**Hand-over after the customer visit: patrol robot that tows a disinfection sprayer**

The customer is a security contractor guarding housing estates and campuses. Its robots are to patrol paved paths all year and, during outbreaks, tow a trolley that mists benches, rails and doorways. Staff must be able to uncouple the trolley without tools, move it by hand and leave it standing, while the robot patrols alone.

Needs:
- 60 litres of disinfectant, delivered at 3 bar; at least 30 minutes of misting per fill and four fills per charge.
- Mist to one side, aimed by hand, with the highest outlet at least 0.9 m up.
- 1.5 m/s alone; at least 1 m/s towing on straight, level paths.
- Ramps of 5 degrees with 60 litres aboard.
- On the level, stop within 0.5 m alone and 0.7 m towing, from those speeds.
- 24 V supply; 5 hours at an average of 150 W.
- All-round cameras at least 1.1 m up; nothing above 1.5 m.
- Pass a 700 mm gate with the spray gear stowed; park in a 2.3 m bay.
- Dry mass of robot and trolley together: 90 kg at most, for lifting into a van.
- The coupling takes jolts of 400 N.
- IP54 for the robot. Isolator and charging point behind a lock.
- A stop button, and a stop on frontal contact.
- A flat place on the trolley for 5 kg of gloves and bottles.

Volume is 50 sets a year. The price aim is €25,000 a set, with no more than €15,000 for tooling altogether.

We assemble, weld and wire in house. Our suppliers cover machining, gears, castings, sheet and tube work, plastics moulding of all kinds, 3D printing, rubber, springs, coating and circuit boards.

**Design reasoning**

**What the ramp asks of the wheels**

1. **Load case.** I budget 77 kg dry, 51 kg of it robot, so 137 kg with 60 litres. With 2% rolling resistance, a 5 degree ramp needs 137 × 9.81 × (0.087 + 0.02) = 144 N. On two 250 mm tyres that is 9 N m each.

2. **Two driven wheels in front, one castor at the tail.** Four driven wheels would double the dearest unit. Drives at the rear would lose load in braking, when weight moves forward. In front they gain it.

3. **Motor and one planetary stage.** A frameless 85 mm motor gives 2.4 N m at up to 800 rpm. 1.5 m/s is 115 rpm at the wheel, so the ratio can't exceed 800/115 = 7. The ramp needs at least 9/(2.4 × 0.95) = 3.9. An 18-tooth sun in a 72-tooth ring gives 5, and 11.4 N m; the driver is set to 11 rated and 25 peak. Two 6203 bearings, 26 mm between centres, carry the wheel. With 175 N at the tyre, 33 mm outside the outer one, that bearing sees 175 × 59/26 = 397 N, small beside its static rating of about 4.7 kN.

4. **Brakes.** A spring-applied brake of 2 N m on each rotor gives 10 N m at the wheel, 160 N in all. That holds the set on 5 degrees (137 × 9.81 × 0.087 = 117 N) if the tyres grip: they need 117/144 of the climb's friction, about 0.4, so the ballast must serve parking too.

**Towing without lifting the robot**

5. **The trolley carries its own weight.** With two wheels only, the tank's centre, about 350 mm ahead of the axle, would put 60 × 9.81 × 350/907 = 227 N on the hitch. That lies behind the tail castor and would take about 70 N off the drive tyres. Two braked castors under the front avoid this and let the trolley stand alone.

6. **A low hitch.** Uphill the trolley pulls with about 90 N. Taken as level, at 200 mm height this takes 90 × 200/368 = 49 N off the drive tyres; at deck height, 432 mm, it would take 106 N. The drawbar drops in a swan neck from its hinge, so in braking its thrust line passes 106 mm above the drive tyres' feet.

7. **Coupling.** A rod end sits between two flared jaws on a 12 mm pin with a spring clip, so it uncouples by hand. At 400 N the pin sees 400 × 41/4 = 4.1 N m, or 24 MPa. The 5 mm tow bar sees 200 N × 61 mm over a 69 mm depth, or 42 MPa. Rubber buffers end the yaw at 60 degrees; a tongue between two rails ends the drawbar's swing on the trolley at about 15.

**Sixty litres on a light frame**

8. **Tank.** One rotomoulded HDPE vessel, 364 × 378 × 697 mm with its neck, has no seams to leak and needs one cheap mould. Its outlet is where the floor, leaning back 5 degrees, is lowest.

9. **Frame.** Side tubes are 25 × 1.2 mm steel. Filled to the neck (80 kg), the tank bends each by at most about 32 N m, with the castors swung forward: 63 MPa of the steel's 235. The castors take most of the tank. With the lean, its centre is about 343 mm ahead of the axle, and the trailing castors touch the floor 413 mm ahead, so 790 × 343/413 = 656 N falls on two rated at 100 kg each.

10. **Spray line.** Three 0.6 l/min nozzles use 1.8 l/min. The lance tilts from 55 to 85 degrees on a friction clamp. With about 950 N from its disc spring, two faces with friction 0.3 at 6.6 mm radius hold 3.8 N m; the 0.3 kg wand, centred 0.5 m out, needs about 0.9. The pump has its own 12 V 17 Ah battery, so one 24 V signal pair is the only electrical link to the robot, until the trolley's brakes add their own.

**A body without mould costs**

11. **Printed shells.** The body, cradle and head need 13 plastic pieces. Within €15,000 their moulds would have to cost under €1,200 each, with nothing left for the tank. They are printed in PA12, generally with 3 mm walls. The mast cover, a plain hollow, is the second rotomoulded piece.

12. **Chassis.** Laser-cut, bent and welded 2.5 mm steel needs no tooling. Gussets lead each wheel's moment into the side frame. The battery lies near the drive axle, where its weight helps grip.

13. **Cameras.** A 50 × 2 mm aluminium tube carries the head, with the cables inside.

**Stopping, and what the bumper can't do**

14. **Stop chain.** The button and a contact strip behind the sprung nose band drop two relays, which cut drives and pump and close the brakes. The band trips at about 2 × 13.6 N from its springs plus 25 N from the strip, 52 N. Its 5 mm stroke suits only a creep of 0.05 m/s, so lidar and sonars must slow the robot first. A padded bumper must reach across nose, pods and tyres without hiding lidar or sonars, and a scanner safety-rated for outdoor use and wired to the two relays must stop the robot before contact. The bumper's give is to be worked out; it takes some of the 230 mm spare in the bay.

**Making**

- Printed PA12, painted: shells, nose, cradle, head.
- Rotomoulded HDPE: tank, mast cover.
- Laser-cut and bent steel, welded and powder coated: chassis, tow bracket, trolley plates. Drawbar parts are zinc plated.
- Bent or sawn steel tube: trolley frame, drawbar.
- Turned or milled aluminium: drive housings, brackets, rims.
- Hobbed or broached steel: gears. Sun and planets are hardened.
- Turned stainless, silver brazed: lance fittings.
- Bought: motors, brakes, bearings, tyres, castors, batteries, pump, nozzles, sensors, computer, driver.

**Assembly and service**

1. Weld and coat chassis and trolley frame.
2. Build each drive on the bench with its cables; bolt it under the floor, where two plugs connect it.
3. Fit castor, driver, switchgear, battery and electronics tray. Tie the looms to the two cable bars.
4. Close the deck; add mast, cradle, mast cover and head.
5. Fit shells, nose, tow bracket and wheels.
6. Give the trolley its wheels, battery, pump, pin lock, tank, lance and hoses.
7. Couple and test with water.

With the nose and its bracket off, the battery slides out forwards from a blind-mate dock. The tank's cock shuts off the liquid while the strainer is cleaned.

**Check against the brief**

- 60 litres at 3 bar: met by the tank's scale and the regulator; pressure at the nozzles to be tested. The buyer must name the disinfectant: for chlorine the lance needs a better steel than 304, which it pits.
- 30 minutes per fill: met, 60/1.8 = 33.
- Four fills per charge: to be tested. The nominal 204 Wh/60 W = 3.4 h would give six, but a lead-acid battery yields less at 5 A.
- Outlet height: met, 0.99 m at the lowest tilt. Sideways aim: met.
- Speed: met, 1.5 m/s alone and 1.1 towing. In bends it tows at 0.5 m/s and on slopes at 0.3.
- 5 degree ramp: torque met, 9 of 11 N m, or 9.8 if the changes use up the 90 kg (150 × 9.81 × 0.107 = 157 N). Grip to be tested: it needs a friction of about 0.5, so slippery routes stay under 4 degrees, short of the 5 asked. Ballast over the drive axle must lower that friction; its mass is to be worked out, with bumper and scanner counted in, against the 90 kg, the stopping distances and the tail's lifting in a stop.
- Stopping: 0.4 m alone and 0.55 m towing by calculation, from 160 N; to be tested. With 13 kg more on the robot, the stop alone comes close to the 0.5 m allowed: 64 × 1.5²/(2 × 160) = 0.45 m, plus the brakes' delay.
- 24 V, 5 hours: met, 960 Wh/150 W = 6.4 h. In frost the battery yields less, which is to be tested, and it mustn't be charged below 0 °C: it needs a heater or a warm charging place.
- Cameras and height: met, 1.26 m and 1.34 m.
- Gate: met, 626 mm over the hub caps with the lance steep.
- Bay: met, 2.07 m with the lance at its lowest.
- Dry mass: 77 kg budgeted; to be weighed. Ballast, bumper, scanner and the trolley's brakes, raised handle and shelf rim must share the 13 kg left.
- 400 N coupling: met in pin and tow bar for a straight pull, as worked above, against a yield of at least 235 MPa; drawbar, hinge, rear wall, welds and an angled pull are to be tested.
- IP54: to be tested. It rests on the door gasket, grommets and sealed seams. The deck drains over the tail. Parked nose down, it would hold rain against the hood's seam, so a 9 mm drain through each side shell lets that out over the wheel pods. It begins 5 mm behind the hood, which on 5 degrees leaves 5 × 0.087 = 0.4 mm of water.
- Lock: met. The robot's isolator and charging socket lie behind its door. On the trolley anyone could unscrew the charging socket's cap, so a keyed pin lock passes through two lugs 3.8 mm in front of it; the cap needs 7.5 mm to come off.
- Stop button: met. Frontal stop: met at the nose, at creep speed only; missed at pods and tyres, which have no bumper.
- Tool-free uncoupling and standing alone: met. Moving by hand: a full trolley takes 86 × 9.81 × 0.02 = 17 N on the level, but its handle is only 0.39 m up and must be raised, to a height agreed with the buyer.
- 5 kg place: met at rest. With all 5 kg at its rear edge the shelf sees at most about 190 MPa, below its yield of 235. That allows only 235/190 = 1.24 g in all, so 0.24 g for jolts, and the shelf leans back 5 degrees; a rim folded up at the rear must stiffen it and keep bottles on.
- Price and tooling: not costed. Printed shells, sheet steel and only two moulds serve them; the scanner and the trolley's brakes will add to the price.

The main weakness is that the trolley has no service brake. Stopped in a downhill bend from 0.5 m/s it can jack-knife, hence the lower speeds there. Its castors, which carry most of the load, and its rear wheels must get spring-applied brakes that act whenever the robot brakes, with a hand release for pushing. The castors' must be worked down the swivel's axis, as a cable to the wheel would wind up; torque, short of tipping the trolley over its castors, and current are to be worked out.

**A trolley that pushes, a bumper too narrow**

The model that follows has no trolley brakes, padded bumper, safety scanner, ballast, raised handle or shelf rim yet. All six hold up its release.

design.py (build123d, millimetres) builds the pieces and their assembly, and ends with product, the parts list, where each made piece names the folder of its shop programs. Part 1 of 5:

FILE: design.py
"""Outdoor patrol robot towing a 60 litre disinfection sprayer. It drives toward -y; the origin lies under the drive axle."""

import functools
import math

from build123d import *


# ---- Running gear
TYRE_D, TYRE_W, TRACK = 250, 70, 536
AXLE_Z = TYRE_D / 2
TREAD_BLOCKS, TREAD_DEPTH = 40, 3.5
RIM_D, RIM_BORE, RIM_W, SPOKES = 148, 122, 62, 3
RIM_SEAT, RIM_LUG, RIM_PCD, RIM_THREAD = 127, 12, 112, 10  # the seat of a 5 inch tyre; a lug behind each spoke takes the loose flange

# ---- Body shells
WALL, SEAM = 3, 0.4
FLOOR_Z, DECK_Z = 186, 432  # underside of the chassis floor, top of the deck
BELLY_Z = FLOOR_Z - WALL
NOSE_FACE = [(-216, 150), (-238, 168), (-251, 210), (-253, 274), (-221, 375), (-174, 441)]  # y, z up the middle
NOSE_BACK = [(-101, 490), (-60, 468), (-10, 451)]  # y, z from the crest down to the deck
NOSE_BOW, NOSE_BLEND = 36, 10  # the face falls back by the first at 180 from the middle
FLANK_Z = (140, 170, 210, 274, 375, 441, 500)
FLANKS = {-260: (10, 42, 73, 83, 68, 36, 8), -92: (76, 99, 114, 123, 131, 120, 76), -10: (95, 122, 137, 150, 171, 170, 126)}  # y: half widths
BAND_TOP = [(-270, 271), (-235, 276), (-205, 287), (-92, 378)]  # y, z
BAND_FOOT = [(-270, 162), (-215, 164), (-175, 173), (-138, 195), (-92, 250)]
BAND_STROKE, BAND_PLAY, HOOD_TAB = 5, 1, (44, -228, 255)
GUIDE_X, GUIDE_D, GUIDE_END, BAND_SEAT = 56, 10, -165, -245  # the two posts on which the band slides
COIL_D, COIL_WIRE, COIL_TURNS, COIL_FREE, COIL_L = 16, 1.2, 4, 25, 18  # each spring pushes the band out with 10 N, and 17 at the end of its stroke
HOOD_END, SHELL_SPLIT = -20, 286
POD_X, POD_FRONT = 205, -92
POD_SIDE = [(POD_FRONT, 190), (-84, BELLY_Z), (236, BELLY_Z), (270, 203), (284, 266), (281, 378), (248, 423), (-66, 423), (POD_FRONT, 383)]  # y, z
POD_SECTION = [(90, 170), (188, 170), (POD_X, 214), (POD_X, 418), (180, 440), (90, 440)]  # x, z
POD_PLAN = [(90, -110), (POD_X, -110), (POD_X, 272), (170, 296), (90, 296)]  # x, y
HULL = [(BELLY_Z - 8, 164, 394, 88), (250, 178, 425, 96), (340, 185, 440, 100), (400, 181, 431, 88), (460, 154, 392, 54)]  # z, half width, rear, corner
SHEER = [(-30, 455), (25, 445), (110, 439), (260, 437), (450, 437)]  # y, z of the rim round the deck
WELL_X, WELL_Y, WELL_R, LEDGE = 146, 392, 45, 16
SCUPPER_W, SCUPPER_LAP, SCUPPER_GAP, SCUPPER_FALL = 20, 6, 1, 6  # it drains the deck's well over the tail
SPOUT_Y, SPOUT_H, SPOUT_END, SPOUT_FALL = (-15, -6), 8, 182, 4.5  # one through each side shell drains it when the nose is low
SLOT = [(124, 202), (194, 202), (199, 218), (199, 375), (135, 375)]  # x, z of the corner slot
SLOT_DEPTH = 28
SLOT_SCREWS, SONAR_FRONT = [(165, 218), (167, 360)], (167, 320)  # x, z
SONAR_D, SONAR_REAR = 18, (70, 350)
TAIL_Y, TRAILER_SOCKET_X = 441, -28
DOOR_Y, DOOR_Z, DOOR_R, DOOR_KNUCKLE = (134, 268), (220, 362), 8, 5
DOOR_SEAL, SEAL_W, SEAL_T, SEAL_FREE, CAM_DEPTH, CAM_RAMP = (147, 267, 221, 361), 5, 3.5, 5, 13.2, 2.5  # a foam gasket in a rebate, squeezed by the lock's cam
DOOR_PIVOT = (POD_X - DOOR_KNUCKLE, DOOR_Y[0] + DOOR_KNUCKLE)
LOCK_Y, LOCK_Z = 249, 304
SHELL_TOP_SCREWS = [(138, 40), (138, 240), (86, 384)]  # x, y; the last holds the tail
SHELL_FOOT_SCREWS = [(149, 85), (149, 240), (105, 330)]
HOOD_SCREW, CHIN_SCREW = (95, -11), (56, -112)  # x, y
LIDAR_Y, LIDAR_D, LIDAR_H = -134, 76, 42
BLUE_AT, BLUE_LEAN = (-45, -64, 473), 27

# ---- Upper module, mast and head
CRADLE_X, CRADLE_TOP = 84.6, 712
CRADLE_SIDE = [(58, DECK_Z), (328, DECK_Z), (328, CRADLE_TOP, 5), (178, CRADLE_TOP), (178, 590), (84, 486), (58, 486)]  # y, z
CRADLE_PLAN = [(60, 58), (CRADLE_X, 80), (CRADLE_X, 322), (78, 328)]  # x, y of the left half
CRADLE_FEET = [(94, 188), (-94, 188), (-40, 337)]
SPEAKER_Y, SPEAKER_Z, SPEAKER_X = 282, 648, 101
COVER_X, COVER_FACE, COVER_TOP, COVER_BLEND = 88, 69, 727, 8
COVER_SIDE = [(58, 487), (112, 487), (213, 593), (213, COVER_TOP), (76, COVER_TOP), (45, 668), (45, 540)]  # y, z
COVER_SCREWS = [(124, 521), (194, 589)]  # y, z
BEACON_Y, BEACON_D, BEACON_H = 118, 84, 50
BEACON_PCD, BEACON_SEAL, MODULE_GROMMET = 60, (69, 75), (-6, 58, 447)
MAST_Y, MAST_BACK, MAST_CHAMFER = 246, 288, 12
MAST = [(723, 43, 187, 14), (800, 41, 198, 14), (900, 40, 205, 14), (1000, 40, 206, 15), (1090, 40, 202, 19), (1184, 42, 194, 24)]  # z, half width, front, its chamfers
MAST_PLAY, MAST_RIB, MAST_LEDGE, CUSHION, CUSHION_FREE = 1.2, 4, 5.5, 10, 15  # a foam ring in the head's collar takes up the cover's length as moulded and as warmed
PLINTH_TOP, COLLAR_Z = 735, 1172
RAIN_LIP, RAIN_LIP_T, WEEP_D, WEEP_X = (738, 42, 190, 14), 1.5, 4, 20  # a lip inside the cover's foot, as a row of MAST at its top, and two drains behind it
HEAD_Y, HEAD_FLOOR = 234, 1212
HEAD = [(1221, 98, 56, 38, 116, 0), (1240, 104, 60, 42, 123, 0), (1279, 104, 60, 42, 123, 0), (1287, 93, 52, 38, 110, 2), (1312, 58, 38, 34, 66, 0), (1331, 52, 33, 30, 59, 7),
        (1338, 42, 26, 24, 51, 16)]  # z, side x and its half length, half width of the front and its y, what the back is shorter by
CAMERA_Z, CAMERA_BACK = 1257, 35  # the carrier's tab stands so far behind the window
CAMERAS = [(0, 82, 48), (90, 100, 32), (180, 82, 48), (270, 100, 32)]  # bearing, window's distance, half width of its recess

CORE_D, CORE_WALL, CORE_TOP, FLANGE_T, MAST_BOLTS, HEAD_PCD = 50, 2, 1207, 6, 70, 60
SUPPORT_T, SUPPORT_X, SUPPORT_L, SUPPORT_TOP = 3, 54, 94, 680
CARRIER_Z, CARRIER_T = 1220, 2
ROUTER_Z, ROUTER_SCREW_X = 595, 46

# ---- Chassis and what it carries
SHEET = 2.5
FLOOR_TOP, DECK_UNDER = FLOOR_Z + SHEET, DECK_Z - SHEET
FRONT_WALL, REAR_WALL, WALL_X = -66, 382.5, 100
FRAME_X, FRAME_Y = 125, (-12, 322)  # inner face and length of the side frames
FRAME_WINDOW, DECK_OPENING, OPENING_R = (12, 185, 324, 412), (-42, 42, 68, 160), 20  # y, z and x, y from side to side
AXLE_PAD_T = 6
FLOOR_PLAN = [(105, POD_FRONT), (105, -85), (117, -85), (117, -60), (139, -60), (141, -58), (180, -58), (180, 58), (160, 70), (160, 290), (128, 355), (WALL_X, 372)]
DECK_SCREWS = [(138, 140), (16, 367)]
CASTOR_Y, CASTOR_D, CASTOR_H, CASTOR_TRAIL = 330, 100, 128, 38
BATTERY_W, BATTERY_L, BATTERY_H, PAD, PAD_FREE = 200, 240, 130, 7, 10
BATTERY_FRONT, SQUEEZE = FRONT_WALL + SHEET + PAD, (PAD_FREE - PAD) / 2
BATTERY_BACK, CLAMP_Z = BATTERY_FRONT + BATTERY_L, FLOOR_TOP + BATTERY_H + PAD
BATTERY_PLAY, DOCK_Z, DOCK_W, DOCK_H, DOCK_L, DOCK_REACH, DOCK_POST = 2.5, 272, 56, 36, 14, 36, (16, 8)  # the last: x and z of a pole from the middle
CLAMP_SCREW, NOSE_SCREW, CLAMP_LIP = (45, -80), (80, -80), 60
MOUNT_H, TRAY_T, STANDOFF_H = 15, 2, 10
TRAY_Z = CLAMP_Z + SHEET + MOUNT_H
TRAY_TOP, BOARD_Z = TRAY_Z + TRAY_T, TRAY_Z + STANDOFF_H
BOARD_W, BOARD_L, BOARD_T, BOARD_Y = 150, 100, 1.6, 122
COMPUTER_AT, IMU_AT = (25, -25), (-78, 5)
DRIVER_Y, DRIVER_H = 308, 31
DRIVE_SOCKET_Y, POWER_SOCKET_X, SIGNAL_SOCKET_X = 226, 26, 60  # each drive plugs into two sockets under the floor
POWER_LEAD_D, SIGNAL_LEAD_D = 7.8, 5  # what the glands close on
ISOLATOR_AT, CHARGE_AT, FUSES_AT, CONTACTOR_AT = (234, 332), (204, 246), (244, 256), (280, 310)  # y, z on the side frames; the first three lie behind the door
CHARGE_FUSE_AT = (CHARGE_AT[0], CHARGE_AT[1] - 30)  # under the charge socket
FUSES_REACH, CONTACTOR_REACH = 40, 30  # to their screws
FUSE_LID = (-18, 18, -26, 26)
BAR_W, BAR_Y, BAR_Z, TIE_SPAN, MAST_TIES, MAST_TIE_Z = 14, (216, 373), 374, 10, (0, -20), 537  # where the looms are tied
TRAY_TIES = [(-64, -56), (94, 70), (-94, 70)]
STRIP_Y, STRIP_Z, STRIP_T, STRIP_PLUG = -218, 225, 17.5, (-18, 8)  # the last: x and length of its socket
STOP_AT, DECK_BUTTONS = (56, 368), [(-48, 363), (-80, 358)]  # the two small ones reset the stop, and release the brakes while held
GUARD_X, GUARD_Z, GUARD_T, GUARD_SCREW_Z, GUARD_HOLES = 64, 72, 3, (100, 165), [(128, 152), (76, 103)]

# ---- Wheel drive, about its own z, which runs outward from the robot's middle
BRACKET_IN, BRACKET_OUT, BRACKET_HALF, PILOT = 162, 178, 58, 2
BRACKET_MID, BRACKET_TOP, BRACKET_BOLTS = (BRACKET_IN + BRACKET_OUT) / 2, FLOOR_Z - AXLE_Z, (-45, -15, 15, 45)
DRIVE_D, FIT, TIGHT = 108, 0.06, 0.01  # FIT comes off each spigot, TIGHT off each bearing seat (M7)
TIE_PCD, COVER_PCD, BRAKE_PCD, ENCODER_PCD, LEAD_R, COVER_GLAND_R = 96, 99, 62, 42, 38, 28
HOUSING_BACK, END_WALL, COVER_SEAT, COVER_END, COVER_BORE, COVER_FLANGE, GEAR_FLANGE = 115, 10, 121, 60, 86, 4, 12
TIE_THREAD, COVER_THREAD, BRACKET_THREAD, GUARD_THREAD, LEAD_HOLE, FRONT_SEAT, SUN_HOLE = 13, 10, 17, 9, 3.8, 32 - TIGHT, 27
KEY_SEAT, KEY_W, KEY_L, KEY_FLOOR, KEY_ROOF, BRAKE_FLAT, BRAKE_FLAT_Z = 14, 5, 20, 4, 9.3, 4, (93, 114)  # ISO 773 key
STATOR_D, STATOR_Z, STACK, ROTOR_BORE = 85, 134, 23, 51
BRAKE_D, BRAKE_Z, ENCODER_Z, REAR_BEARING_Z, KEY_Z = 71, 96, 84, 117, 146
MODULE, SUN, PLANET, BACKLASH = 1, 18, 27, 0.06
RING, ORBIT = SUN + 2 * PLANET, MODULE * (SUN + PLANET)
RATIO = 1 + RING / SUN
PLANET_W, PLANET_BORE, CARRIER_FACE, RING_END, RING_PILOT = 9.6, 11.97, 192.5, 196, 80
JOURNAL_D, JOURNAL_L, PIN_SEAT, PIN_GRIP, THRUST_T = 8, 12, 6, 0.03, 1  # the journal leaves the planet 0.4 of end float between its washers
SHAFT_D, SHAFT_FLATS, WHEEL_SEAT, BEARING_Z, COLLAR_L, SEAL_Z = 17, 14, 40 - TIGHT, (203, 229), 14, 244
CARRIER_W, FLATS_Z, HUB_IN, HUB_OUT, SHAFT_END = 9, 254, 255, 290, 309
RIM_IN, RIM_OUT, WEB_IN, BOSS_D = (TRACK - RIM_W) / 2, (TRACK + RIM_W) / 2, 280, 42

# ---- Hitch
STRAP_X, STRAP_W, STRAP_Z, STRAP_TIP, STRAP_BOLT_Y, TOW_T = 118, 30, 438, 322, 338, 5
TOW_Y, TOW_Z, TOW_BOLT_X, TOW_HALF, SPACER_D, SPACER_WALL = 448, 228, 78, 146, 16, 3
TOW_SEAL_Y, TOW_SEAL_HOLE = 420, 21  # the grommets round the spacers
# The ball lies lower than the drawbar's hinge, so that the trolley's thrust aims at 106 above the drive tyres' feet and doesn't lift the tail
HITCH_Y, HITCH_Z, HITCH_YAW, HITCH_PITCH = 482, 200, 60, 15
CLEVIS_GAP, CLEVIS_REACH, FLARE_L, FLARE, BALL_PLAY = 36, 19, 20, 25, 1
DRAWBAR_D, DRAWBAR_WALL, DRAWBAR_THREAD, DRAWBAR_R = 20, 5, 25, 50
EYE_REACH, DRAWBAR_LEVEL, DRAWBAR_NECK = 38, 135, 72  # from the ball to the tube and to its first bend, from the hinge to its second
BUFFER_D, BUFFER_L, BUFFER_LEVER, HORN_TIP = 30, 40, 100, 34

# ---- Trolley, in its own frame: origin in the middle of its axle, leaning back by RAKE
TROLLEY_Y, RAKE = 1389, 5
TUBE_D, TUBE_WALL, TUBE_R, RAIL_D = 25, 1.2, 50, 16
SIDE_X, POST_Y, POST_TOP, SILL_Z, UPRIGHT_Y, HANDLE_Z, HANDLE_JOINT, HANDLE_Y = 192, -565, 554, 5, -156, 290, 150, 262
INSIDE_X = SIDE_X - TUBE_D / 2
HOOP_Z, HOOP_Y, LOW_RAIL_Z, BEARER_Y = (106, 388), -181, 63, (-502, -385, -268)
TANK_W, TANK_L, TANK_H, TANK_R, TANK_WALL, TANK_BOW, TANK_CROWN = 364, 362, 644, 30, 4, 3, 9
TANK_Y, TANK_Z = -373, SILL_Z + RAIL_D / 2
SHOULDER, SHOULDER_Z = 16, (380, 408)  # its back stands out over the upper hoop
TICKS, TICK_Z, TICK_PITCH, TICK_Y = 12, 54, 40, 130  # one for each 5 litres, up to the rated 60; it holds 80 to the neck
OUTLET_X, OUTLET_Y, OUTLET_D, OUTLET_LIP, DRAIN_REACH, NECK_HOLE = -72, 133, 22, 8, 15, 138  # the outlet lies where the leaning floor is lowest
CAP_D, CAP_H, CAP_T, CAP_RIBS, NECK_D, NECK_H, NECK_PITCH, GASKET_T = 186, 44, 5, 12, 172, 53, 10, 2
THREAD_H, THREAD_TURNS, THREAD_DOWN, THREAD_PLAY, THREAD_LAG, CAP_SQUEEZE = 3, 2, 30, 1, 3.1, 0.4  # the lid's ridge runs just under the neck's
REAR_WHEEL_X, REAR_WHEEL_W, REAR_HUB_D, AXLE_D, AXLE_HALF = 208, 50, 184, 20, 246
SWIVEL_X, SWIVEL_Y, SWIVEL_D, SWIVEL_H, SWIVEL_TRAIL = 138, 936, 125, 155, 40  # on the floor, upright
BEAM_W, BEAM_H, BEAM_T = 54, 19, 3
REEL_X, REEL_Y, REEL_TOP, REEL_HOLE, REEL_HOLE_Z = 140, 115, 482, 5, 462
THIN, SHELF_T, AXLE_PLATE_T, PLATE_T, AXLE_WALL = 1, 1.5, 3, 4, 2.5
EDGE_BREAK = 0.3  # on open cut edges of pieces that are too large or too thin to tumble
BOX_X, BOX_Y, BOX_Z, SHELF_Z, SHELF_END = INSIDE_X - AXLE_PLATE_T, (-143, 47), 148, HANDLE_Z + TUBE_D / 2, 194
BOX_MID = sum(BOX_Y) / 2
BOX_SCREWS = [(BOX_Y[0] + 15, 252), (BOX_Y[1] - 15, 252)]  # y, z
CELL_X, CELL_Y, CELL_H = (-110, 57), (BOX_Y[0] + THIN, BOX_Y[1] - THIN - PAD), 77  # the sprayer's battery lies on its side
PANEL_X, PANEL_Z, PUMP_GLAND, RELAY_GLAND, RELAY_AT = (104, 66, 24), 264, (118, 218), (135, -85), (66, 258)
CAP_LUG_X, CAP_LUG_T, PIN_LOCK_AT = (38, -21.5), 3, (BOX_Y[1] + 20, PANEL_Z + 4)  # a pin lock bars the charging socket's cap; the last: y, z
PIN_LOCK_D, PIN_LOCK_SPAN, PIN_LOCK_SEAT = 6.4, 63, 10
PUMP_TRAY_Z, PUMP_TRAY_END, PUMP_Y, PORT_X, PORT_Z = 185, 136, 90, (OUTLET_X, -30), 36
PIVOT_Y, PIVOT_BAR, PIVOT_HALF, PIVOT_THREAD, BUSH_D, BUSH_L, TONGUE_T = POST_Y - 36, 22, 25, 16, 14, 6, 6  # the drawbar's hinge
POST_SLEEVE, SPLIT_PIN_D, SPLIT_PIN_X = 12, 4, 239

# ---- Lance, along its own z from the pivot; x is the way it sprays
LANCE_AT, LANCE_BEARING, LANCE_UP, LANCE_RANGE = (131, 207, 250), 15, 60, (-25, 5)
LANCE_D, LANCE_WALL, LANCE_L, LANCE_BEND, LANCE_R, LANCE_TIP = 10, 1, 788, 52, 40, 42
GRIP_D, GRIP_Z, VALVE_L, UNION_L, NOZZLE_Z = 22, (-70, 60), 33, 18, (165, 495)
PIPE_D, PIPE_PITCH = 13.157, 1.337  # G1/4, ISO 228
FEED_HOLE, GRIP_BORE, GRIP_THREAD, UNION_BORE, NOZZLE_BORE = 3.5, 8, 12, 7, 4
NOZZLE_THREAD, NOZZLE_PITCH, NOZZLE_CORE, NOZZLE_STUB = 9.728, 0.907, 8.8, 6  # G1/8, ISO 228
TEE_D, TEE_FACE, TIP_FACE, NOZZLE_L = 15, 13, 10, 13
HOLDER_D, HOLDER_FACE, FRICTION_T, KEYED_T, STOP_PIN_D, STOP_PIN_R, STOP_PIN_SEAT, SPRING_H = 40, 18, 2, 2, 5, 14, 14, 1  # the disc spring is 1.25 high when free


# ======== Features: each adds to, or cuts from, the part that is being built
CUT, KEEP = Mode.SUBTRACT, Mode.INTERSECT
X, Y, Z = Vector(1, 0, 0), Vector(0, 1, 0), Vector(0, 0, 1)
SIDES = (1, -1)
CLEAR = {2: 2.4, 3: 3.4, 4: 4.5, 5: 5.5, 6: 6.6, 8: 9, 10: 11, 12: 13}  # ISO 273 medium, but fine for M12
CLINCH = {3: (4.2, 6.3, 1.5), 4: (5.4, 7.9, 2), 5: (6.4, 8.7, 2), 6: (8.7, 11, 4)}  # clinch nuts: hole, body, height


def across(y):
    """The plane at y in which points are x, z."""
    return Plane.XZ.offset(-y)


def facing(at, way, x_dir=None):
    """The place at a point whose z axis looks along way."""
    way = Vector(way).normalized()
    return Plane(at, x_dir or (X if abs(way.X) < 1e-6 else Z.cross(way)), way).location


def polar(r, degrees):
    return r * math.cos(math.radians(degrees)), r * math.sin(math.radians(degrees))


def ring_of(pcd, count, first=0):
    return [polar(pcd / 2, first + k * 360 / count) for k in range(count)]


def corners(wide, long, x=0, y=0):
    return [(x + i * wide / 2, y + j * long / 2) for i in SIDES for j in SIDES]


def both(points):
    """Each point and its twin on the other side."""
    return [(s * p[0], *p[1:]) for p in points for s in SIDES]


def whole(half):
    """An outline from its half at +x."""
    return [*half, *((-p[0], *p[1:]) for p in reversed(half))]


def inset(points, by):
    """An anticlockwise outline with each side moved inward."""
    out = []
    for a, b, c in zip([points[-1], *points], points, [*points[1:], points[0]]):
        m, n = (Z.cross(Vector(q) - Vector(p)).normalized() for p, q in ((a, b), (b, c)))
        moved = Vector(b) + (m + n) * (by / (1 + m.dot(n)))
        out.append((moved.X, moved.Y))
    return out


def outline(points, radius=0):
    """A sketch through corners (x, y) or (x, y, radius)."""
    with BuildSketch() as sketch:
        with BuildLine():
            Polyline([p[:2] for p in points], close=True)
        make_face()
        for p in points:
            if r := p[2] if len(p) > 2 else radius:
                fillet(sketch.vertices().sort_by_distance((*p[:2], 0))[0], r)
    return sketch.sketch


def curved(*runs):
    """A sketch whose runs of points are splines, joined by straight lines."""
    with BuildSketch() as sketch:
        with BuildLine():
            for run, following in zip(runs, [*runs[1:], runs[0]]):
                if len(run) > 1:
                    Spline(*run)
                Line(run[-1], following[0])
        make_face()
    return sketch.sketch


def oblong(u0, u1, v0, v1):
    return [(u0, v0), (u1, v0), (u1, v1), (u0, v1)]


def prism(shape, axis, start, end, mode=Mode.ADD, radius=0):
    """An outline (y, z along X; x, z along Y; x, y along Z) extruded from start to end."""
    sketch = outline(shape, radius) if isinstance(shape, list) else shape
    plane = Plane.YZ.offset(start) if axis is X else across(start) if axis is Y else Plane.XY.offset(start)
    extrude(plane * sketch, abs(end - start), dir=axis * math.copysign(1, end - start), mode=mode)


def block(x0, x1, y0, y1, z0, z1, mode=Mode.ADD):
    with Locations(((x0 + x1) / 2, (y0 + y1) / 2, (z0 + z1) / 2)):
        Box(abs(x1 - x0), abs(y1 - y0), abs(z1 - z0), mode=mode)


def bosses(d, points, way, length, mode=Mode.ADD):
    with Locations(*[facing(Vector(p), way) for p in points]):
        Cylinder(d / 2, length, align=(Align.CENTER, Align.CENTER, Align.MIN), mode=mode)


def holes(d, points, way, depth):
    bosses(d, points, way, depth, CUT)


def disc(d, z0, z1, mode=Mode.ADD):
    bosses(d, [(0, 0, z0)], Z, z1 - z0, mode)


def hexagon(flats, z0, z1, mode=Mode.ADD):
    prism(ring_of(flats / math.cos(math.pi / 6), 6), Z, z0, z1, mode)


def turned(profile, mode=Mode.ADD):
    """A profile of (diameter, z) or (diameter, z, radius) revolved about z."""
    revolve(Plane.XZ * outline([(p[0] / 2, *p[1:]) for p in profile]), Axis.Z, mode=mode)


def level(points, z):
    return [(x, y, z) for x, y in points]


def bent(points, t, axis, start, end):
    """Bent sheet, inner radius t: the points trace one face, and the metal lies to their left."""
    ways = [(Vector(b) - Vector(a)).normalized() for a, b in zip(points, points[1:])]
    near, far = [], []
    for p, u, v in zip(points, [ways[0], *ways], [*ways, ways[-1]]):
        turn, q = round(u.cross(v).Z, 6), Vector(p) + Z.cross(u + v) * (t / (1 + u.dot(v)))
        near.append((*p, turn and (2 * t if turn > 0 else t)))
        far.append((q.X, q.Y, turn and (t if turn > 0 else 2 * t)))
    prism(near + far[::-1], axis, start, end)


def bent_tube(points, d, wall, radius):
    with BuildPart() as tube:
        with BuildLine():
            FilletPolyline(*points, radius=radius)
        with BuildSketch(Plane(points[0], z_dir=Vector(points[1]) - Vector(points[0]))):
            Circle(d / 2)
            Circle(d / 2 - wall, mode=CUT)
        sweep()
    return tube.part


def round_part(profile):
    with BuildPart() as part:
        turned(profile)
    return part.part


def sleeve(bore, d, z0, z1):
    return round_part([(bore, z0), (d, z0), (d, z1), (bore, z1)])


def gear_outline(teeth, addendum=1, dedendum=1.25, thinning=BACKLASH):
    """Involute teeth of 20 degrees as runs of points, one a flank, with a tooth on +x."""
    pitch = MODULE * teeth / 2
    base, root, tip = pitch * math.cos(math.radians(20)), pitch - dedendum * MODULE, pitch + addendum * MODULE
    roll = lambda r: math.tan(a := math.acos(min(base / r, 1))) - a
    half = lambda r: math.degrees((math.pi * MODULE / 2 - thinning) / (2 * pitch) + roll(pitch) - roll(r))
    radii = [root + (tip - root) * k / 4 for k in range(5)]
    return [[polar(r, 360 * k / teeth - s * half(r)) for r in radii[::s]] for k in range(teeth) for s in SIDES]


# ======== Patterns and frames that several pieces share
CAP_SCREWS, CARRIER_SCREWS, HEAD_SCREWS = corners(118, 118), corners(52, 52), ring_of(HEAD_PCD, 4)
HUB_SCREWS, CAMERA_SCREWS = [(15, 15), (-15, -15)], [(14, 14), (-14, -14)]
SUPPORT_BOLTS, CORE_BOLTS, CASTOR_BOLTS = corners(137, 60, 0, MAST_Y), corners(MAST_BOLTS, MAST_BOLTS, 0, MAST_Y), corners(60, 80, 0, CASTOR_Y)
TRAY_MOUNTS = [(-88, -45), (88, 40), (-88, 160), (88, 160)]
BOARD_HOLES = [*corners(BOARD_W - 10, BOARD_L - 10), (0, BOARD_L / 2 - 5), (0, 5 - BOARD_L / 2)]
COMPUTER_HOLES, IMU_HOLES, DRIVER_HOLES, PUMP_HOLES = corners(142, 60), [(0, 24), (0, -24)], corners(164, 60), corners(44, 58, 22)
CELL_STRAP_SCREWS = [(CELL_X[0] - 15, BOX_MID), (CELL_X[1] + 15, BOX_MID)]
DOCK, DOCK_SCREWS = oblong(-DOCK_W / 2, DOCK_W / 2, -DOCK_H / 2, DOCK_H / 2), both([(DOCK_REACH, 0)])
TROLLEY = Location((0, TROLLEY_Y, AXLE_Z), (-RAKE, 0, 0))
DRAWBAR_Z = (LOW_RAIL_Z + HOOP_Z[0]) / 2
LUG_PLACE = Location(LANCE_AT, (0, 0, LANCE_BEARING))
LANCE = TROLLEY * LUG_PLACE * Rot(0, 90 - LANCE_UP, 0)
TIP_PLACE = Location((0, 0, LANCE_L), (0, LANCE_BEND, 0)) * Pos(0, 0, LANCE_TIP)
ROUTER_Y = MAST_Y - SUPPORT_L / 2 - SHEET
NUTS = {  # clinch nuts by piece: thread, seats, the side that they stand on
    "Chassis tray": [(5, level(both(SHELL_FOOT_SCREWS), FLOOR_TOP), Z), (4, [(x, DRIVER_Y + y, FLOOR_Z) for x, y in DRIVER_HOLES], -Z),
                     (5, level(both([NOSE_SCREW]), FLOOR_Z) + level(both(DECK_SCREWS[1:]), DECK_UNDER - SHEET), -Z)],
    **{f"{side} frame": [(5, [(s * x, y, DECK_UNDER - SHEET) for x, y in SHELL_TOP_SCREWS[:2] + DECK_SCREWS[:1]], -Z), (4, [(s * (FRAME_X + SHEET), y, z + k * reach) for k in SIDES], s * X)]
       for side, s, (y, z), reach in (("Left", 1, FUSES_AT, FUSES_REACH), ("Right", -1, CONTACTOR_AT, CONTACTOR_REACH))},
    "Nose bracket": [(5, level(both([CHIN_SCREW]), FLOOR_TOP + SHEET), Z), (5, level(both([CLAMP_SCREW]), CLAMP_Z - SHEET), -Z)],
    "Deck": [(5, level([*both([SHELL_TOP_SCREWS[2], HOOD_SCREW]), *CRADLE_FEET], DECK_UNDER), -Z)],
    "Battery clamp": [(4, level(TRAY_MOUNTS, CLAMP_Z), -Z), (4, both([(DOCK_REACH, BATTERY_BACK + SHEET, DOCK_Z)]), Y)],
    "Electronics tray": [(3, [(at[0] + x, at[1] + y, TRAY_Z) for at, pattern in ((COMPUTER_AT, COMPUTER_HOLES), (IMU_AT, IMU_HOLES)) for x, y in pattern], -Z)],
    "Mast leg": [(6, level(corners(MAST_BOLTS, MAST_BOLTS)[:2], SUPPORT_TOP - SUPPORT_T), -Z)],
    "Router plate": [(4, both([(ROUTER_SCREW_X, ROUTER_Y + SHEET, ROUTER_Z)]), Y)],
    "Camera carrier": [(3, level(HUB_SCREWS, CARRIER_Z), -Z)],
    "Battery box": [(4, [(s * (BOX_X - THIN), y, z) for y, z in BOX_SCREWS], -s * X) for s in SIDES],
    "Battery strap": [(5, level(CELL_STRAP_SCREWS, BOX_Z + THIN + SHELF_T), Z)],
}


def nut_holes(piece, t=SHEET):
    for d, points, way in NUTS[piece]:
        holes(CLINCH[d][0], points, -way, t)


# ======== Body shells: sintered PA12, painted. Holes for heat-set inserts are 1 over their thread.
@functools.cache
def nose_body(wall):
    """The nose from chin to crest: a bowed face between two flanks."""
    p = inset([(10, 150), (10, 446), *NOSE_BACK[::-1], *NOSE_FACE[::-1]], wall)
    profile = curved(p[:1], p[1:5], p[5:])
    with BuildPart() as nose:
        loft([Pos(x, NOSE_BOW * (x / 180) ** 2, 0) * (Plane.YZ * profile) for x in (-180, 0, 180)])
        flanks = {y: inset(whole(list(zip(widths, FLANK_Z))), 1.1 * wall) for y, widths in FLANKS.items()}
        loft([across(y) * curved(q[:7], q[7:]) for y, q in flanks.items()], mode=KEEP)
        block(-200, 200, HOOD_END - wall, 100, 100, 520, CUT)
        edges = nose.edges().filter_by_position(Axis.Y, -300, HOOD_END - 20).filter_by_position(Axis.Z, FLOOR_Z, 500)
        fillet([edge for edge in edges if abs(edge.center().X) > 20] + [edges.sort_by(Axis.Z)[-1]], NOSE_BLEND - wall)  # both shoulders and the crest
    return nose.part


@functools.cache
def nose_skin():
    with BuildPart() as skin:
        add(nose_body(0))
        add(nose_body(WALL), mode=CUT)
        pod = inset(POD_SIDE, -SEAM)
        prism([(POD_FRONT - SEAM, 100), (pod[-3][0], 100), *pod[-3:]], X, -200, 200, CUT)
    return skin.part


def above_band(lift):
    edge = [(y, z + lift) for y, z in BAND_TOP]
    return curved(edge[:3], edge[3:], [(0, edge[-1][1])], [(0, 520)], [(-270, 520)])


def below_band(lift, back=0):
    edge = [(y + back, z + lift) for y, z in BAND_FOOT]
    return curved(edge, [(0, edge[-1][1])], [(0, 120)], [(-270, 120)])


BLUE_PLACE = Location(BLUE_AT, (-BLUE_LEAN, 0, 0))
CHIN_Z = NOSE_FACE[0][1]
LIDAR_SCREWS = [(x, LIDAR_Y + y) for x, y in ring_of(56, 3, 30)]


def guides(y):
    return both([(GUIDE_X, y, STRIP_Z)])


def make_hood():
    with BuildPart() as hood:
        add(nose_skin())
        prism(above_band(BAND_PLAY), X, -200, 200, KEEP)
        for x, y, z in both([HOOD_TAB]):  # tabs that reach down to the chin's wall behind the band
            prism([(y, z - 9), (y + 4, z - 9), (y + 4, 296), (-244.5, 305), (-248, 284), (y, 284)], X, x - 9, x + 9)
        holes(CLEAR[5], both([HOOD_TAB]), Y, 4)
        block(-WELL_X - 1, WELL_X + 1, HOOD_END - WALL - 1, 0, 400, DECK_Z, CUT)  # the deck passes under the back wall
        prism(oblong(-120, 120, HOOD_END - WALL, -2), Z, DECK_Z, DECK_Z + WALL, radius=1)
        holes(CLEAR[5], level(both([HOOD_SCREW]), DECK_Z), Z, WALL)
        with Locations(BLUE_PLACE):  # flat seat for the module's socket
            disc(36, -7, 0)
            disc(20.4, -12, 5, CUT)
    return hood.part


def make_nose_band():
    """The bumper: its face leads the hood by its stroke, and it slides back against two springs, clear of hood, chin and pods."""
    with BuildPart() as band:
        add(Pos(0, -BAND_STROKE) * nose_body(0))  # flush with the hood when pushed home
        add(nose_body(WALL), mode=CUT)
        prism(above_band(0), X, -200, 200, CUT)
        prism(below_band(0), X, -200, 200, CUT)
        block(-200, 200, POD_FRONT - BAND_STROKE - BAND_PLAY, 0, CHIN_Z, DECK_Z, CUT)
        bosses(COIL_D + 1, guides(BAND_SEAT), -Y, 3)  # spring seats
        bosses(13, guides(BAND_SEAT), Y, COIL_L - BAND_STROKE)  # the shoulders end the stroke
        bosses(GUIDE_D, guides(BAND_SEAT), Y, GUIDE_END - BAND_SEAT)
        chamfer(band.edges().filter_by(GeomType.CIRCLE).filter_by_position(Axis.Y, GUIDE_END - 0.1, GUIDE_END + 0.1), 0.6)
        holes(5, guides(GUIDE_END), -Y, 10)
        block(-27, 27, -251, STRIP_Y - STRIP_T - 0.5, STRIP_Z - 3, STRIP_Z + 3)  # rib that presses the contact strip
    return band.part


def band_recess():
    """The wall that closes the nose behind the band, with its guides and a tunnel for the contact strip"""
    pushed, foot, floor = Pos(0, BAND_STROKE), BAND_STROKE + BAND_PLAY, BAND_SEAT + COIL_L
    tunnel = oblong(-31, 31, STRIP_Z - 9, STRIP_Z + 9)
    with BuildPart() as room:
        add(pushed * nose_body(WALL + BAND_PLAY + 2.5))
        prism(inset(tunnel, -2.5), Y, -260, STRIP_Y - SEAM, CUT)
        bosses(COIL_D + 8, guides(floor + WALL), -Y, 35, CUT)
        bosses(GUIDE_D + 6, guides(GUIDE_END), -Y, 90, CUT)
        bosses(13, both([HOOD_TAB]), -Y, 30, CUT)
        for s in SIDES:
            block(s * GUIDE_X, s * 140, -260, GUIDE_END - 2, STRIP_Z - 1, STRIP_Z + 1.5, CUT)
    with BuildPart() as sill:
        add(nose_body(1))
        prism(below_band(-SEAM, foot), X, -200, 200, KEEP)
    with BuildPart() as eave:
        add(nose_body(WALL + SEAM))
        prism(above_band(BAND_PLAY), X, -200, 200, KEEP)
    with BuildPart() as recess:
        add([pushed * nose_body(WALL + BAND_PLAY), sill.part, eave.part])
        block(-200, 200, POD_FRONT - SEAM, 0, 100, 520, CUT)
        prism(above_band(BAND_PLAY + WALL), X, -200, 200, CUT)
        prism(below_band(-SEAM - WALL, foot), X, -200, 200, CUT)
        add(room.part, mode=CUT)
        prism(tunnel, Y, -260, STRIP_Y, CUT)
        holes(COIL_D + 3, guides(floor), -Y, 30)
        holes(GUIDE_D + 0.7, guides(floor), Y, GUIDE_END - floor)
        holes(6, both([HOOD_TAB]), -Y, 10)
    return recess.part


def make_chin():
    with BuildPart() as back:  # it closes the nose under the floor's edge
        add(nose_body(1))
        block(-150, 150, POD_FRONT - 0.6 - WALL, POD_FRONT - 0.6, CHIN_Z, FLOOR_TOP - SEAM, KEEP)
    with BuildPart() as chin:
        add(nose_skin())
        prism(below_band(-SEAM, BAND_STROKE + BAND_PLAY), X, -200, 200, KEEP)
        add([back.part, band_recess()])
        bosses(17, level(both([CHIN_SCREW]), CHIN_Z + 1), Z, FLOOR_TOP - CHIN_Z - 1)  # screw wells up to the nose bracket
        holes(11, level(both([CHIN_SCREW]), CHIN_Z), Z, FLOOR_TOP - WALL - CHIN_Z)
        holes(CLEAR[5], level(both([CHIN_SCREW]), FLOOR_TOP), -Z, WALL)
        holes(CLEAR[3], level(LIDAR_SCREWS, CHIN_Z), Z, WALL + 1)
        holes(24, [(0, LIDAR_Y, CHIN_Z)], Z, WALL + 1)
    return chin.part


def make_bumper_spring():
    return sleeve(COIL_D - 2 * COIL_WIRE, COIL_D, 0, COIL_L)


def deck_outline(grow=0):
    return whole([(WELL_X + grow, -60), (WELL_X + grow, WELL_Y + grow, WELL_R + grow)])


@functools.cache
def hull_body(wall):
    """The middle body and tail, with the well that the deck lies in."""
    with BuildPart() as hull:
        rows = [(z, x - wall * slope, y - wall * slope, r - wall) for (z, x, y, r), slope in zip(HULL, (1.1, 1.05, 1, 1.05, 1.25))]
        loft([Plane.XY.offset(z) * outline(whole([(x, HOOD_END + SEAM - wall), (x, y, r)])) for z, x, y, r in rows])
        prism(curved([(y, z - wall) for y, z in SHEER], [(450, BELLY_Z + wall)], [(-30, BELLY_Z + wall)]), X, -200, 200, KEEP)
        prism(deck_outline(wall), Z, DECK_Z + WALL - wall, 500, CUT)
    return hull.part


@functools.cache
def pod_body(wall):
    with BuildPart() as pod:
        prism(inset(POD_SIDE, wall), X, 104 - wall, POD_X + 5, radius=7 - wall)
        prism(inset(POD_SECTION, wall), Y, -120, 320, KEEP, radius=9 - wall)
        prism(inset(POD_PLAN, wall), Z, 150, 450, KEEP)
    return pod.part


def shell_screw_holes(top, foot):
    prism(deck_outline(-LEDGE), Z, DECK_Z - 1, DECK_Z + WALL + 1, CUT)
    holes(CLEAR[5] + 0.5, level(top, DECK_Z), Z, WALL)
    holes(CLEAR[5] + 0.5, level(foot, BELLY_Z), Z, WALL)


@functools.cache
def side_shell():
    back = POD_FRONT + SLOT_DEPTH + WALL
    scoop = [(POD_FRONT - 2, 389), (-72, 389), (-69, 414), (POD_FRONT - 2, 414)]
    lip, sill, roof = WELL_X - SCUPPER_LAP, DECK_UNDER - SCUPPER_GAP, DECK_Z + SPOUT_H
    bed = [(lip, sill), (SPOUT_END, sill - SPOUT_FALL)]
    with BuildPart() as spout:  # its lip reaches under the deck's edge, and it ends over the pod
        prism([*((x, z - WALL) for x, z in bed), (SPOUT_END, roof + WALL), (lip, roof + WALL)], Y, SPOUT_Y[0] - WALL, SPOUT_Y[1] + WALL)
        add(hull_body(1), mode=KEEP)
        prism(deck_outline(SCUPPER_GAP), Z, sill, DECK_Z, CUT)
    with BuildPart() as room:
        add([pod_body(WALL), hull_body(WALL)])
        prism(inset(SLOT, -WALL - 1), Y, POD_FRONT, back + WALL, CUT)
        prism(inset(scoop, -WALL), X, 141, POD_X, CUT)
        block(WELL_X + 4, POD_X, HOOD_END - WALL, HOOD_END + SEAM + WALL, 418, 480, CUT)  # a wall behind the hood's corner
    with BuildPart() as shell:
        add([pod_body(0), hull_body(0)])
        add(room.part, mode=CUT)
        block(106, 220, -120, SHELL_SPLIT, 150, 480, KEEP)
        prism([(0, POD_FRONT + 6), (118, POD_FRONT + 6), (118, back + WALL), (140, back + WALL), (140, 300), (0, 300)], Z, 150, 426, CUT)  # open toward the chassis
        block(0, 180, -59, 59, 150, FLOOR_Z + 4, CUT)  # notch for the axle bracket
        prism(SLOT, Y, POD_FRONT, back, CUT, radius=2)
        prism(scoop, X, 144, 198, CUT)
        add(spout.part)
        prism([*bed, (SPOUT_END, roof), (lip - LEDGE, roof), (lip - LEDGE, sill)], Y, *SPOUT_Y, CUT)  # through ledge and rim
        bosses(10, [(x, back, z) for x, z in SLOT_SCREWS], Y, 9)
        holes(4, [(x, back, z) for x, z in SLOT_SCREWS], Y, 7)
        holes(SONAR_D + 4, [(SONAR_FRONT[0], back, SONAR_FRONT[1])], Y, WALL)
        shell_screw_holes(SHELL_TOP_SCREWS[:2], SHELL_FOOT_SCREWS[:2])
        x, y = DECK_SCREWS[0]
        block(x - 12, x + 6, y - 6, y + 6, DECK_Z - 1, DECK_Z + WALL + 1, CUT)
    return shell.part


def door_outline(front, gap=0):
    back, low, high = DOOR_Y[1] + gap, DOOR_Z[0] - gap, DOOR_Z[1] + gap
    return [(front, low), (back, low, DOOR_R + gap), (back, high, DOOR_R + gap), (front, high)]


def make_left_shell():
    (x, y), (low, high), gap, strike = DOOR_PIVOT, DOOR_Z, 2 * SEAM, POD_X - CAM_DEPTH + 0.1
    with BuildPart() as shell:
        add(side_shell())
        prism(inset(oblong(*DOOR_Y, *DOOR_Z), -WALL), X, strike + CAM_RAMP, POD_X - 2.5, radius=WALL)  # frame of the rebate
        ramp = [(u, LOCK_Z + v) for v, u in whole([(3, strike), (15, strike + CAM_RAMP)])]
        prism(ramp, Y, DOOR_SEAL[1] - SEAL_W - 1, DOOR_Y[1] + WALL)  # the lock's cam rides up it, and draws the door in
        block(x - 5, POD_X - 2, y - 6, y + 6, low - 10, high + 10)  # hinge lugs
        prism(door_outline(DOOR_Y[0] - gap, gap), X, POD_X - WALL - SEAL_T, POD_X + 1, CUT)
        block(x - DOOR_KNUCKLE - gap, POD_X, DOOR_Y[0] - gap, y + DOOR_KNUCKLE + gap, low - gap, high + gap, CUT)
        prism(inset(oblong(*DOOR_SEAL), SEAL_W + 0.5), X, strike, POD_X, CUT, radius=2)
        holes(3.1, [(x, y, BELLY_Z)], Z, high + 10 - BELLY_Z)
    return shell.part


def make_right_shell():
    with BuildPart() as shell:
        mirror(side_shell(), Plane.YZ)
    return shell.part


def make_left_slot_insert():
    face = POD_FRONT + SLOT_DEPTH
    with BuildPart() as insert:
        prism(inset(SLOT, SEAM), Y, face, face + WALL, radius=2)
        holes(CLEAR[3], [(x, face, z) for x, z in SLOT_SCREWS], Y, WALL)
        holes(SONAR_D, [(SONAR_FRONT[0], face, SONAR_FRONT[1])], Y, WALL)
    return insert.part


def make_right_slot_insert():
    with BuildPart() as insert:
        mirror(make_left_slot_insert(), Plane.YZ)
    return insert.part


def make_door():
    (x, y), (low, high), ribs = DOOR_PIVOT, DOOR_Z, oblong(DOOR_SEAL[0] + 10, LOCK_Y - 14, DOOR_SEAL[2] + 8, DOOR_SEAL[3] - 8)
    with BuildPart() as door:
        bosses(2 * DOOR_KNUCKLE, [(x, y, low)], Z, high - low)
        fillet(door.edges().filter_by(GeomType.CIRCLE), 2)
        prism(door_outline(y), X, POD_X - WALL, POD_X)
        prism(outline(ribs, 5) - outline(inset(ribs, WALL), 2), X, POD_X - WALL, POD_X - 11)  # they keep it flat on its gasket
        holes(3.5, [(x, y, low)], Z, high - low)
        holes(16.3, [(POD_X, LOCK_Y, LOCK_Z)], -X, WALL)
    return door.part


def make_door_gasket():
    with BuildPart() as gasket:
        prism(oblong(*DOOR_SEAL), Z, 0, SEAL_FREE, radius=DOOR_R - 1)
        prism(inset(oblong(*DOOR_SEAL), SEAL_W), Z, 0, SEAL_FREE, CUT, radius=DOOR_R - 1 - SEAL_W)
    return gasket.part


def make_tail_shell():
    half, lip, sill, ledge = SCUPPER_W / 2, WELL_Y - SCUPPER_LAP, DECK_UNDER - SCUPPER_GAP, DECK_Z + WALL
    bed = [(lip, sill), (TAIL_Y, sill - SCUPPER_FALL)]
    with BuildPart() as scupper:  # its lip reaches under the deck's edge
        prism([*((y, z - WALL) for y, z in bed), (TAIL_Y, ledge), (lip, ledge)], X, -half - WALL, half + WALL)
        add(hull_body(1), mode=KEEP)
        prism(deck_outline(SCUPPER_GAP), Z, sill, DECK_Z, CUT)
    with BuildPart() as tail:
        add(hull_body(0))
        add(hull_body(WALL), mode=CUT)
        add(scupper.part)
        prism([*bed, (TAIL_Y, 480), (lip - LEDGE, 480), (lip - LEDGE, sill)], X, -half, half, CUT)  # the scupper's channel through ledge and rim
        block(-200, 200, SHELL_SPLIT + SEAM, 460, 150, 480, KEEP)
        block(-64, 64, 280, 383, 150, FLOOR_Z + 1, CUT)  # notch for the castor bracket; it drains the tail
        for x, y in DRIVER_HOLES:  # slots under the floor for the driver's nuts
            block(x - 5, x + 5, SHELL_SPLIT - 20, DRIVER_Y + y + 5, BELLY_Z, FLOOR_Z, CUT)
        shell_screw_holes(both(SHELL_TOP_SCREWS[2:]), both(SHELL_FOOT_SCREWS[2:]))
        seats = [*both([(SONAR_REAR[0], TAIL_Y, SONAR_REAR[1])]), (TRAILER_SOCKET_X, TAIL_Y, SONAR_REAR[1])]  # two sonars and the trailer socket
        bosses(28, seats, -Y, 6)
        holes(SONAR_D, seats[:2], -Y, 8)
        holes(16.3, seats[2:], -Y, 8)
        grommets = lambda out: both([(TOW_BOLT_X, TOW_SEAL_Y + out, TOW_Z)])  # flat seats in the sloping wall
        bosses(34, grommets(-13), Y, 16)
        holes(28, grommets(0), Y, 10)
        holes(28, grommets(-WALL), -Y, 15)
        holes(TOW_SEAL_HOLE, grommets(0), -Y, WALL)
        prism(oblong(STOP_AT[0] - 17, STOP_AT[0] + 17, STOP_AT[1] - 30, STOP_AT[1] + 17), Z, DECK_Z, DECK_Z + WALL, CUT, radius=16)
    return tail.part


# ======== Upper module, mast cover and head
def mast_outline(row, grow=0):
    _, x, front, c = row
    return inset(whole([(x - c, front), (x, front + c), (x, MAST_BACK - MAST_CHAMFER), (x - MAST_CHAMFER, MAST_BACK)]), -grow)


def mast_ribs(row, z, way, shift=0):
    """Four ribs centre the mast cover in its socket, at the middle of its faces, where its wall gives"""
    _, x, front, _ = row
    out = MAST_RIB / 2 + 0.1
    with Locations(*[facing((u, v - shift, z), way) for u, v in [*both([(x + out, (front + MAST_BACK) / 2)]), (0, front - out), (0, MAST_BACK + out)]]):
        add(round_part([(0, 0), (MAST_RIB, 0), (MAST_RIB, 5), (1, 9), (0, 9)]))


def make_cradle():
    with BuildPart() as dam:  # it closes the cover's open back
        add(cover_body(WALL + 2 * SEAM))
        block(-80, 80, 174, COVER_SIDE[2][0] - 1, CRADLE_TOP - 2, PLINTH_TOP, KEEP)
    with BuildPart() as cradle:
        prism(CRADLE_SIDE, X, -CRADLE_X, CRADLE_X)
        prism(whole(CRADLE_PLAN), Z, DECK_Z, CRADLE_TOP, KEEP, radius=4)
        add(dam.part)
        prism(mast_outline(MAST[0], 6), Z, CRADLE_TOP, PLINTH_TOP, radius=6)
        pod = oblong(SPEAKER_Y - 36, SPEAKER_Y + 36, SPEAKER_Z - 42, SPEAKER_Z + 42)
        for s in SIDES:
            loft([Plane.YZ.offset(s * (CRADLE_X - 1)) * outline(pod, 6), Plane.YZ.offset(s * SPEAKER_X) * outline(inset(pod, 4), 4)])
            for y in (140, 172):  # ribs along the cover's slanted edge
                prism([(y, 476), (y + 16, 476), (y + 106, 570), (y + 90, 570)], X, s * (CRADLE_X - 1), s * (CRADLE_X + 3), radius=2)
        for x, y in CRADLE_FEET:
            a, b = (11, 24) if abs(x) > CRADLE_X else (20, 11)
            prism(oblong(x - a, x + a, y - b, y + b), Z, DECK_Z, DECK_Z + 18, radius=5)
        prism(inset(whole(CRADLE_PLAN), WALL), Z, DECK_Z, CRADLE_TOP - WALL, CUT)
        prism(mast_outline(MAST[0], MAST_PLAY), Z, MAST[0][0], PLINTH_TOP, CUT)
        prism(mast_outline(RAIN_LIP, RAIN_LIP_T - MAST_LEDGE), Z, MAST[0][0], RAIN_LIP[0], radius=4)  # rain that runs down the mast stays outside it
        prism(mast_outline(RAIN_LIP, -MAST_LEDGE), Z, CRADLE_TOP - WALL, RAIN_LIP[0], CUT)
        holes(WEEP_D, both([(WEEP_X, MAST_BACK - WALL - SEAM, MAST[0][0])]), Y, 12)  # they pass under the cover's foot
        mast_ribs(MAST[0], MAST[0][0], Z)
        holes(CLEAR[5], level(CRADLE_FEET, DECK_Z), Z, 18)
        holes(10.5, level(CRADLE_FEET, DECK_Z + WALL), Z, 18)
        for s in SIDES:
            bosses(11, [(s * CRADLE_X, y, z) for y, z in COVER_SCREWS], -s * X, 10)
            holes(5, [(s * CRADLE_X, y, z) for y, z in COVER_SCREWS], -s * X, 8)
            holes(50.4, [(s * (SPEAKER_X - WALL), SPEAKER_Y, SPEAKER_Z)], -s * X, 20)  # speaker seat
            holes(2.5, [(s * SPEAKER_X, SPEAKER_Y + u, SPEAKER_Z + v) for u, v in [*ring_of(14, 4), *ring_of(32, 8)]], -s * X, WALL)
        holes(9, [MODULE_GROMMET], Y, WALL)
    return cradle.part


def cover_body(wall):
    front = [(58 + 13 / 53 * 20, 467), (260, 467), (260, COVER_TOP), *COVER_SIDE[4:]]
    side = [(y + 20, min(z, COVER_TOP - 8)) for y, z in front]
    rows = [(-COVER_X + wall, side), (-COVER_FACE + wall / 2, front), (COVER_FACE - wall / 2, front), (COVER_X - wall, side)]
    with BuildPart() as body:
        loft([Plane.YZ.offset(x) * outline(inset(points, wall if points is front else wall / 2)) for x, points in rows], ruled=True)
        fillet(body.edges().filter_by_position(Axis.Y, 0, 250).filter_by_position(Axis.Z, 470, 740), COVER_BLEND - wall)
    return body.part


def make_faceted_cover():
    with BuildPart() as cover:
        add(cover_body(0))
        add(cover_body(WALL), mode=CUT)
        prism([(0, COVER_SIDE[0][1]), *COVER_SIDE[1:3], (COVER_SIDE[2][0], 740), (0, 740)], X, -100, 100, KEEP, radius=6)
        block(-50, 50, 177, 230, CRADLE_TOP, 740, CUT)  # round the mast's plinth
        holes(CLEAR[4], [(-100, y, z) for y, z in COVER_SCREWS], X, 200)
        holes(CLEAR[4], [(x, BEACON_Y + y, COVER_TOP) for x, y in ring_of(BEACON_PCD, 3, 90)], -Z, WALL)
        holes(18, [(0, BEACON_Y, COVER_TOP)], -Z, WALL)
    return cover.part


def mast_body(wall, beyond=0):
    sections = [Plane.XY.offset(row[0]) * outline(mast_outline(row, -wall), 8 - wall) for row in MAST]
    with BuildPart() as body:
        loft(sections)
        if beyond:
            extrude(sections[0], beyond, dir=-Z)
            extrude(sections[-1], beyond, dir=Z)
    return body.part


def make_mast_cover():
    """Rotomoulded in one piece; it stands in the plinth, and slides in the head's collar."""
    with BuildPart() as cover:
        add(mast_body(0))
        add(mast_body(WALL), mode=CUT)
    return cover.part


def make_mast_cushion():
    with BuildPart() as cushion:
        prism(mast_outline(MAST[-1], MAST_PLAY - 0.2), Z, 0, CUSHION_FREE, radius=4)
        prism(mast_outline(MAST[-1], -MAST_LEDGE), Z, 0, CUSHION_FREE, CUT, radius=4)
    return cushion.part


def head_outline(row, wall=0):
    _, x, length, width, y, short = row
    return inset(whole([(width, -y), (x, -length), (x, length - short), (width, y - short)]), wall)

def arch(half, top, radius):
    return outline([(-half, HEAD_FLOOR), (half, HEAD_FLOOR), (half, top, radius), (-half, top, radius)])


def radial(sketch, bearing, start, end, mode=Mode.ADD):
    """An upright outline extruded outward along a bearing."""
    extrude(Rot(0, 0, bearing) * (Plane.YZ.offset(start) * sketch), end - start, dir=(*polar(1, bearing), 0), mode=mode)


def make_head_cap():
    """About the head's upright axis, as are the base and the camera carrier."""
    drops = (1, 0, 1, WALL, WALL, 1, WALL)
    with BuildPart() as linings:
        for bearing, reach, half in CAMERAS:
            radial(arch(half + WALL, CAMERA_Z + 25 + WALL, 12), bearing, reach - WALL, 130)
        bosses(10, level(CAP_SCREWS, HEAD_FLOOR), Z, 110)
        prism(outline(head_outline(HEAD[0], -5)) - outline(head_outline(HEAD[0], 15)), Z, HEAD_FLOOR, HEAD[0][0] + WALL)  # the flange that lies on the base
    with BuildPart() as room:
        loft([Plane.XY.offset(row[0] - drop) * outline(head_outline(row, WALL + 0.5)) for row, drop in zip(HEAD, drops)], ruled=True)
        add(linings.part, mode=CUT)
    with BuildPart() as openings:
        for bearing, reach, half in CAMERAS:
            radial(arch(half, CAMERA_Z + 25, 10), bearing, reach, 130)
            radial(arch(21 + SEAM, CAMERA_Z + 21 + SEAM, 21), bearing, reach - 6, reach)
            low, high = (row[4 if bearing % 180 else 1] - row[5] * (bearing == 90) for row in HEAD[4:6])
            for z in (1317, 1324):  # grooves in the crown; blind against rain
                radial(outline(oblong(-22, 22, z, z + 2.5)), bearing, low + (high - low) * (z - HEAD[4][0]) / (HEAD[5][0] - HEAD[4][0]) - 1.8, 70)
        bosses(4, level(CAP_SCREWS, HEAD[0][0]), Z, 9)
    with BuildPart() as brows:
        for bearing, _, half in CAMERAS:
            radial(arch(half + 6, CAMERA_Z + 33, 14), bearing, 60, 130)
        prism(head_outline(HEAD[2]), Z, CAMERA_Z, HEAD[4][0], KEEP, radius=8)
    with BuildPart() as cap:
        loft([Plane.XY.offset(row[0]) * outline(head_outline(row), 8) for row in HEAD], ruled=True)
        add(brows.part)
        add(room.part, mode=CUT)
        add(openings.part, mode=CUT)
    return cap.part
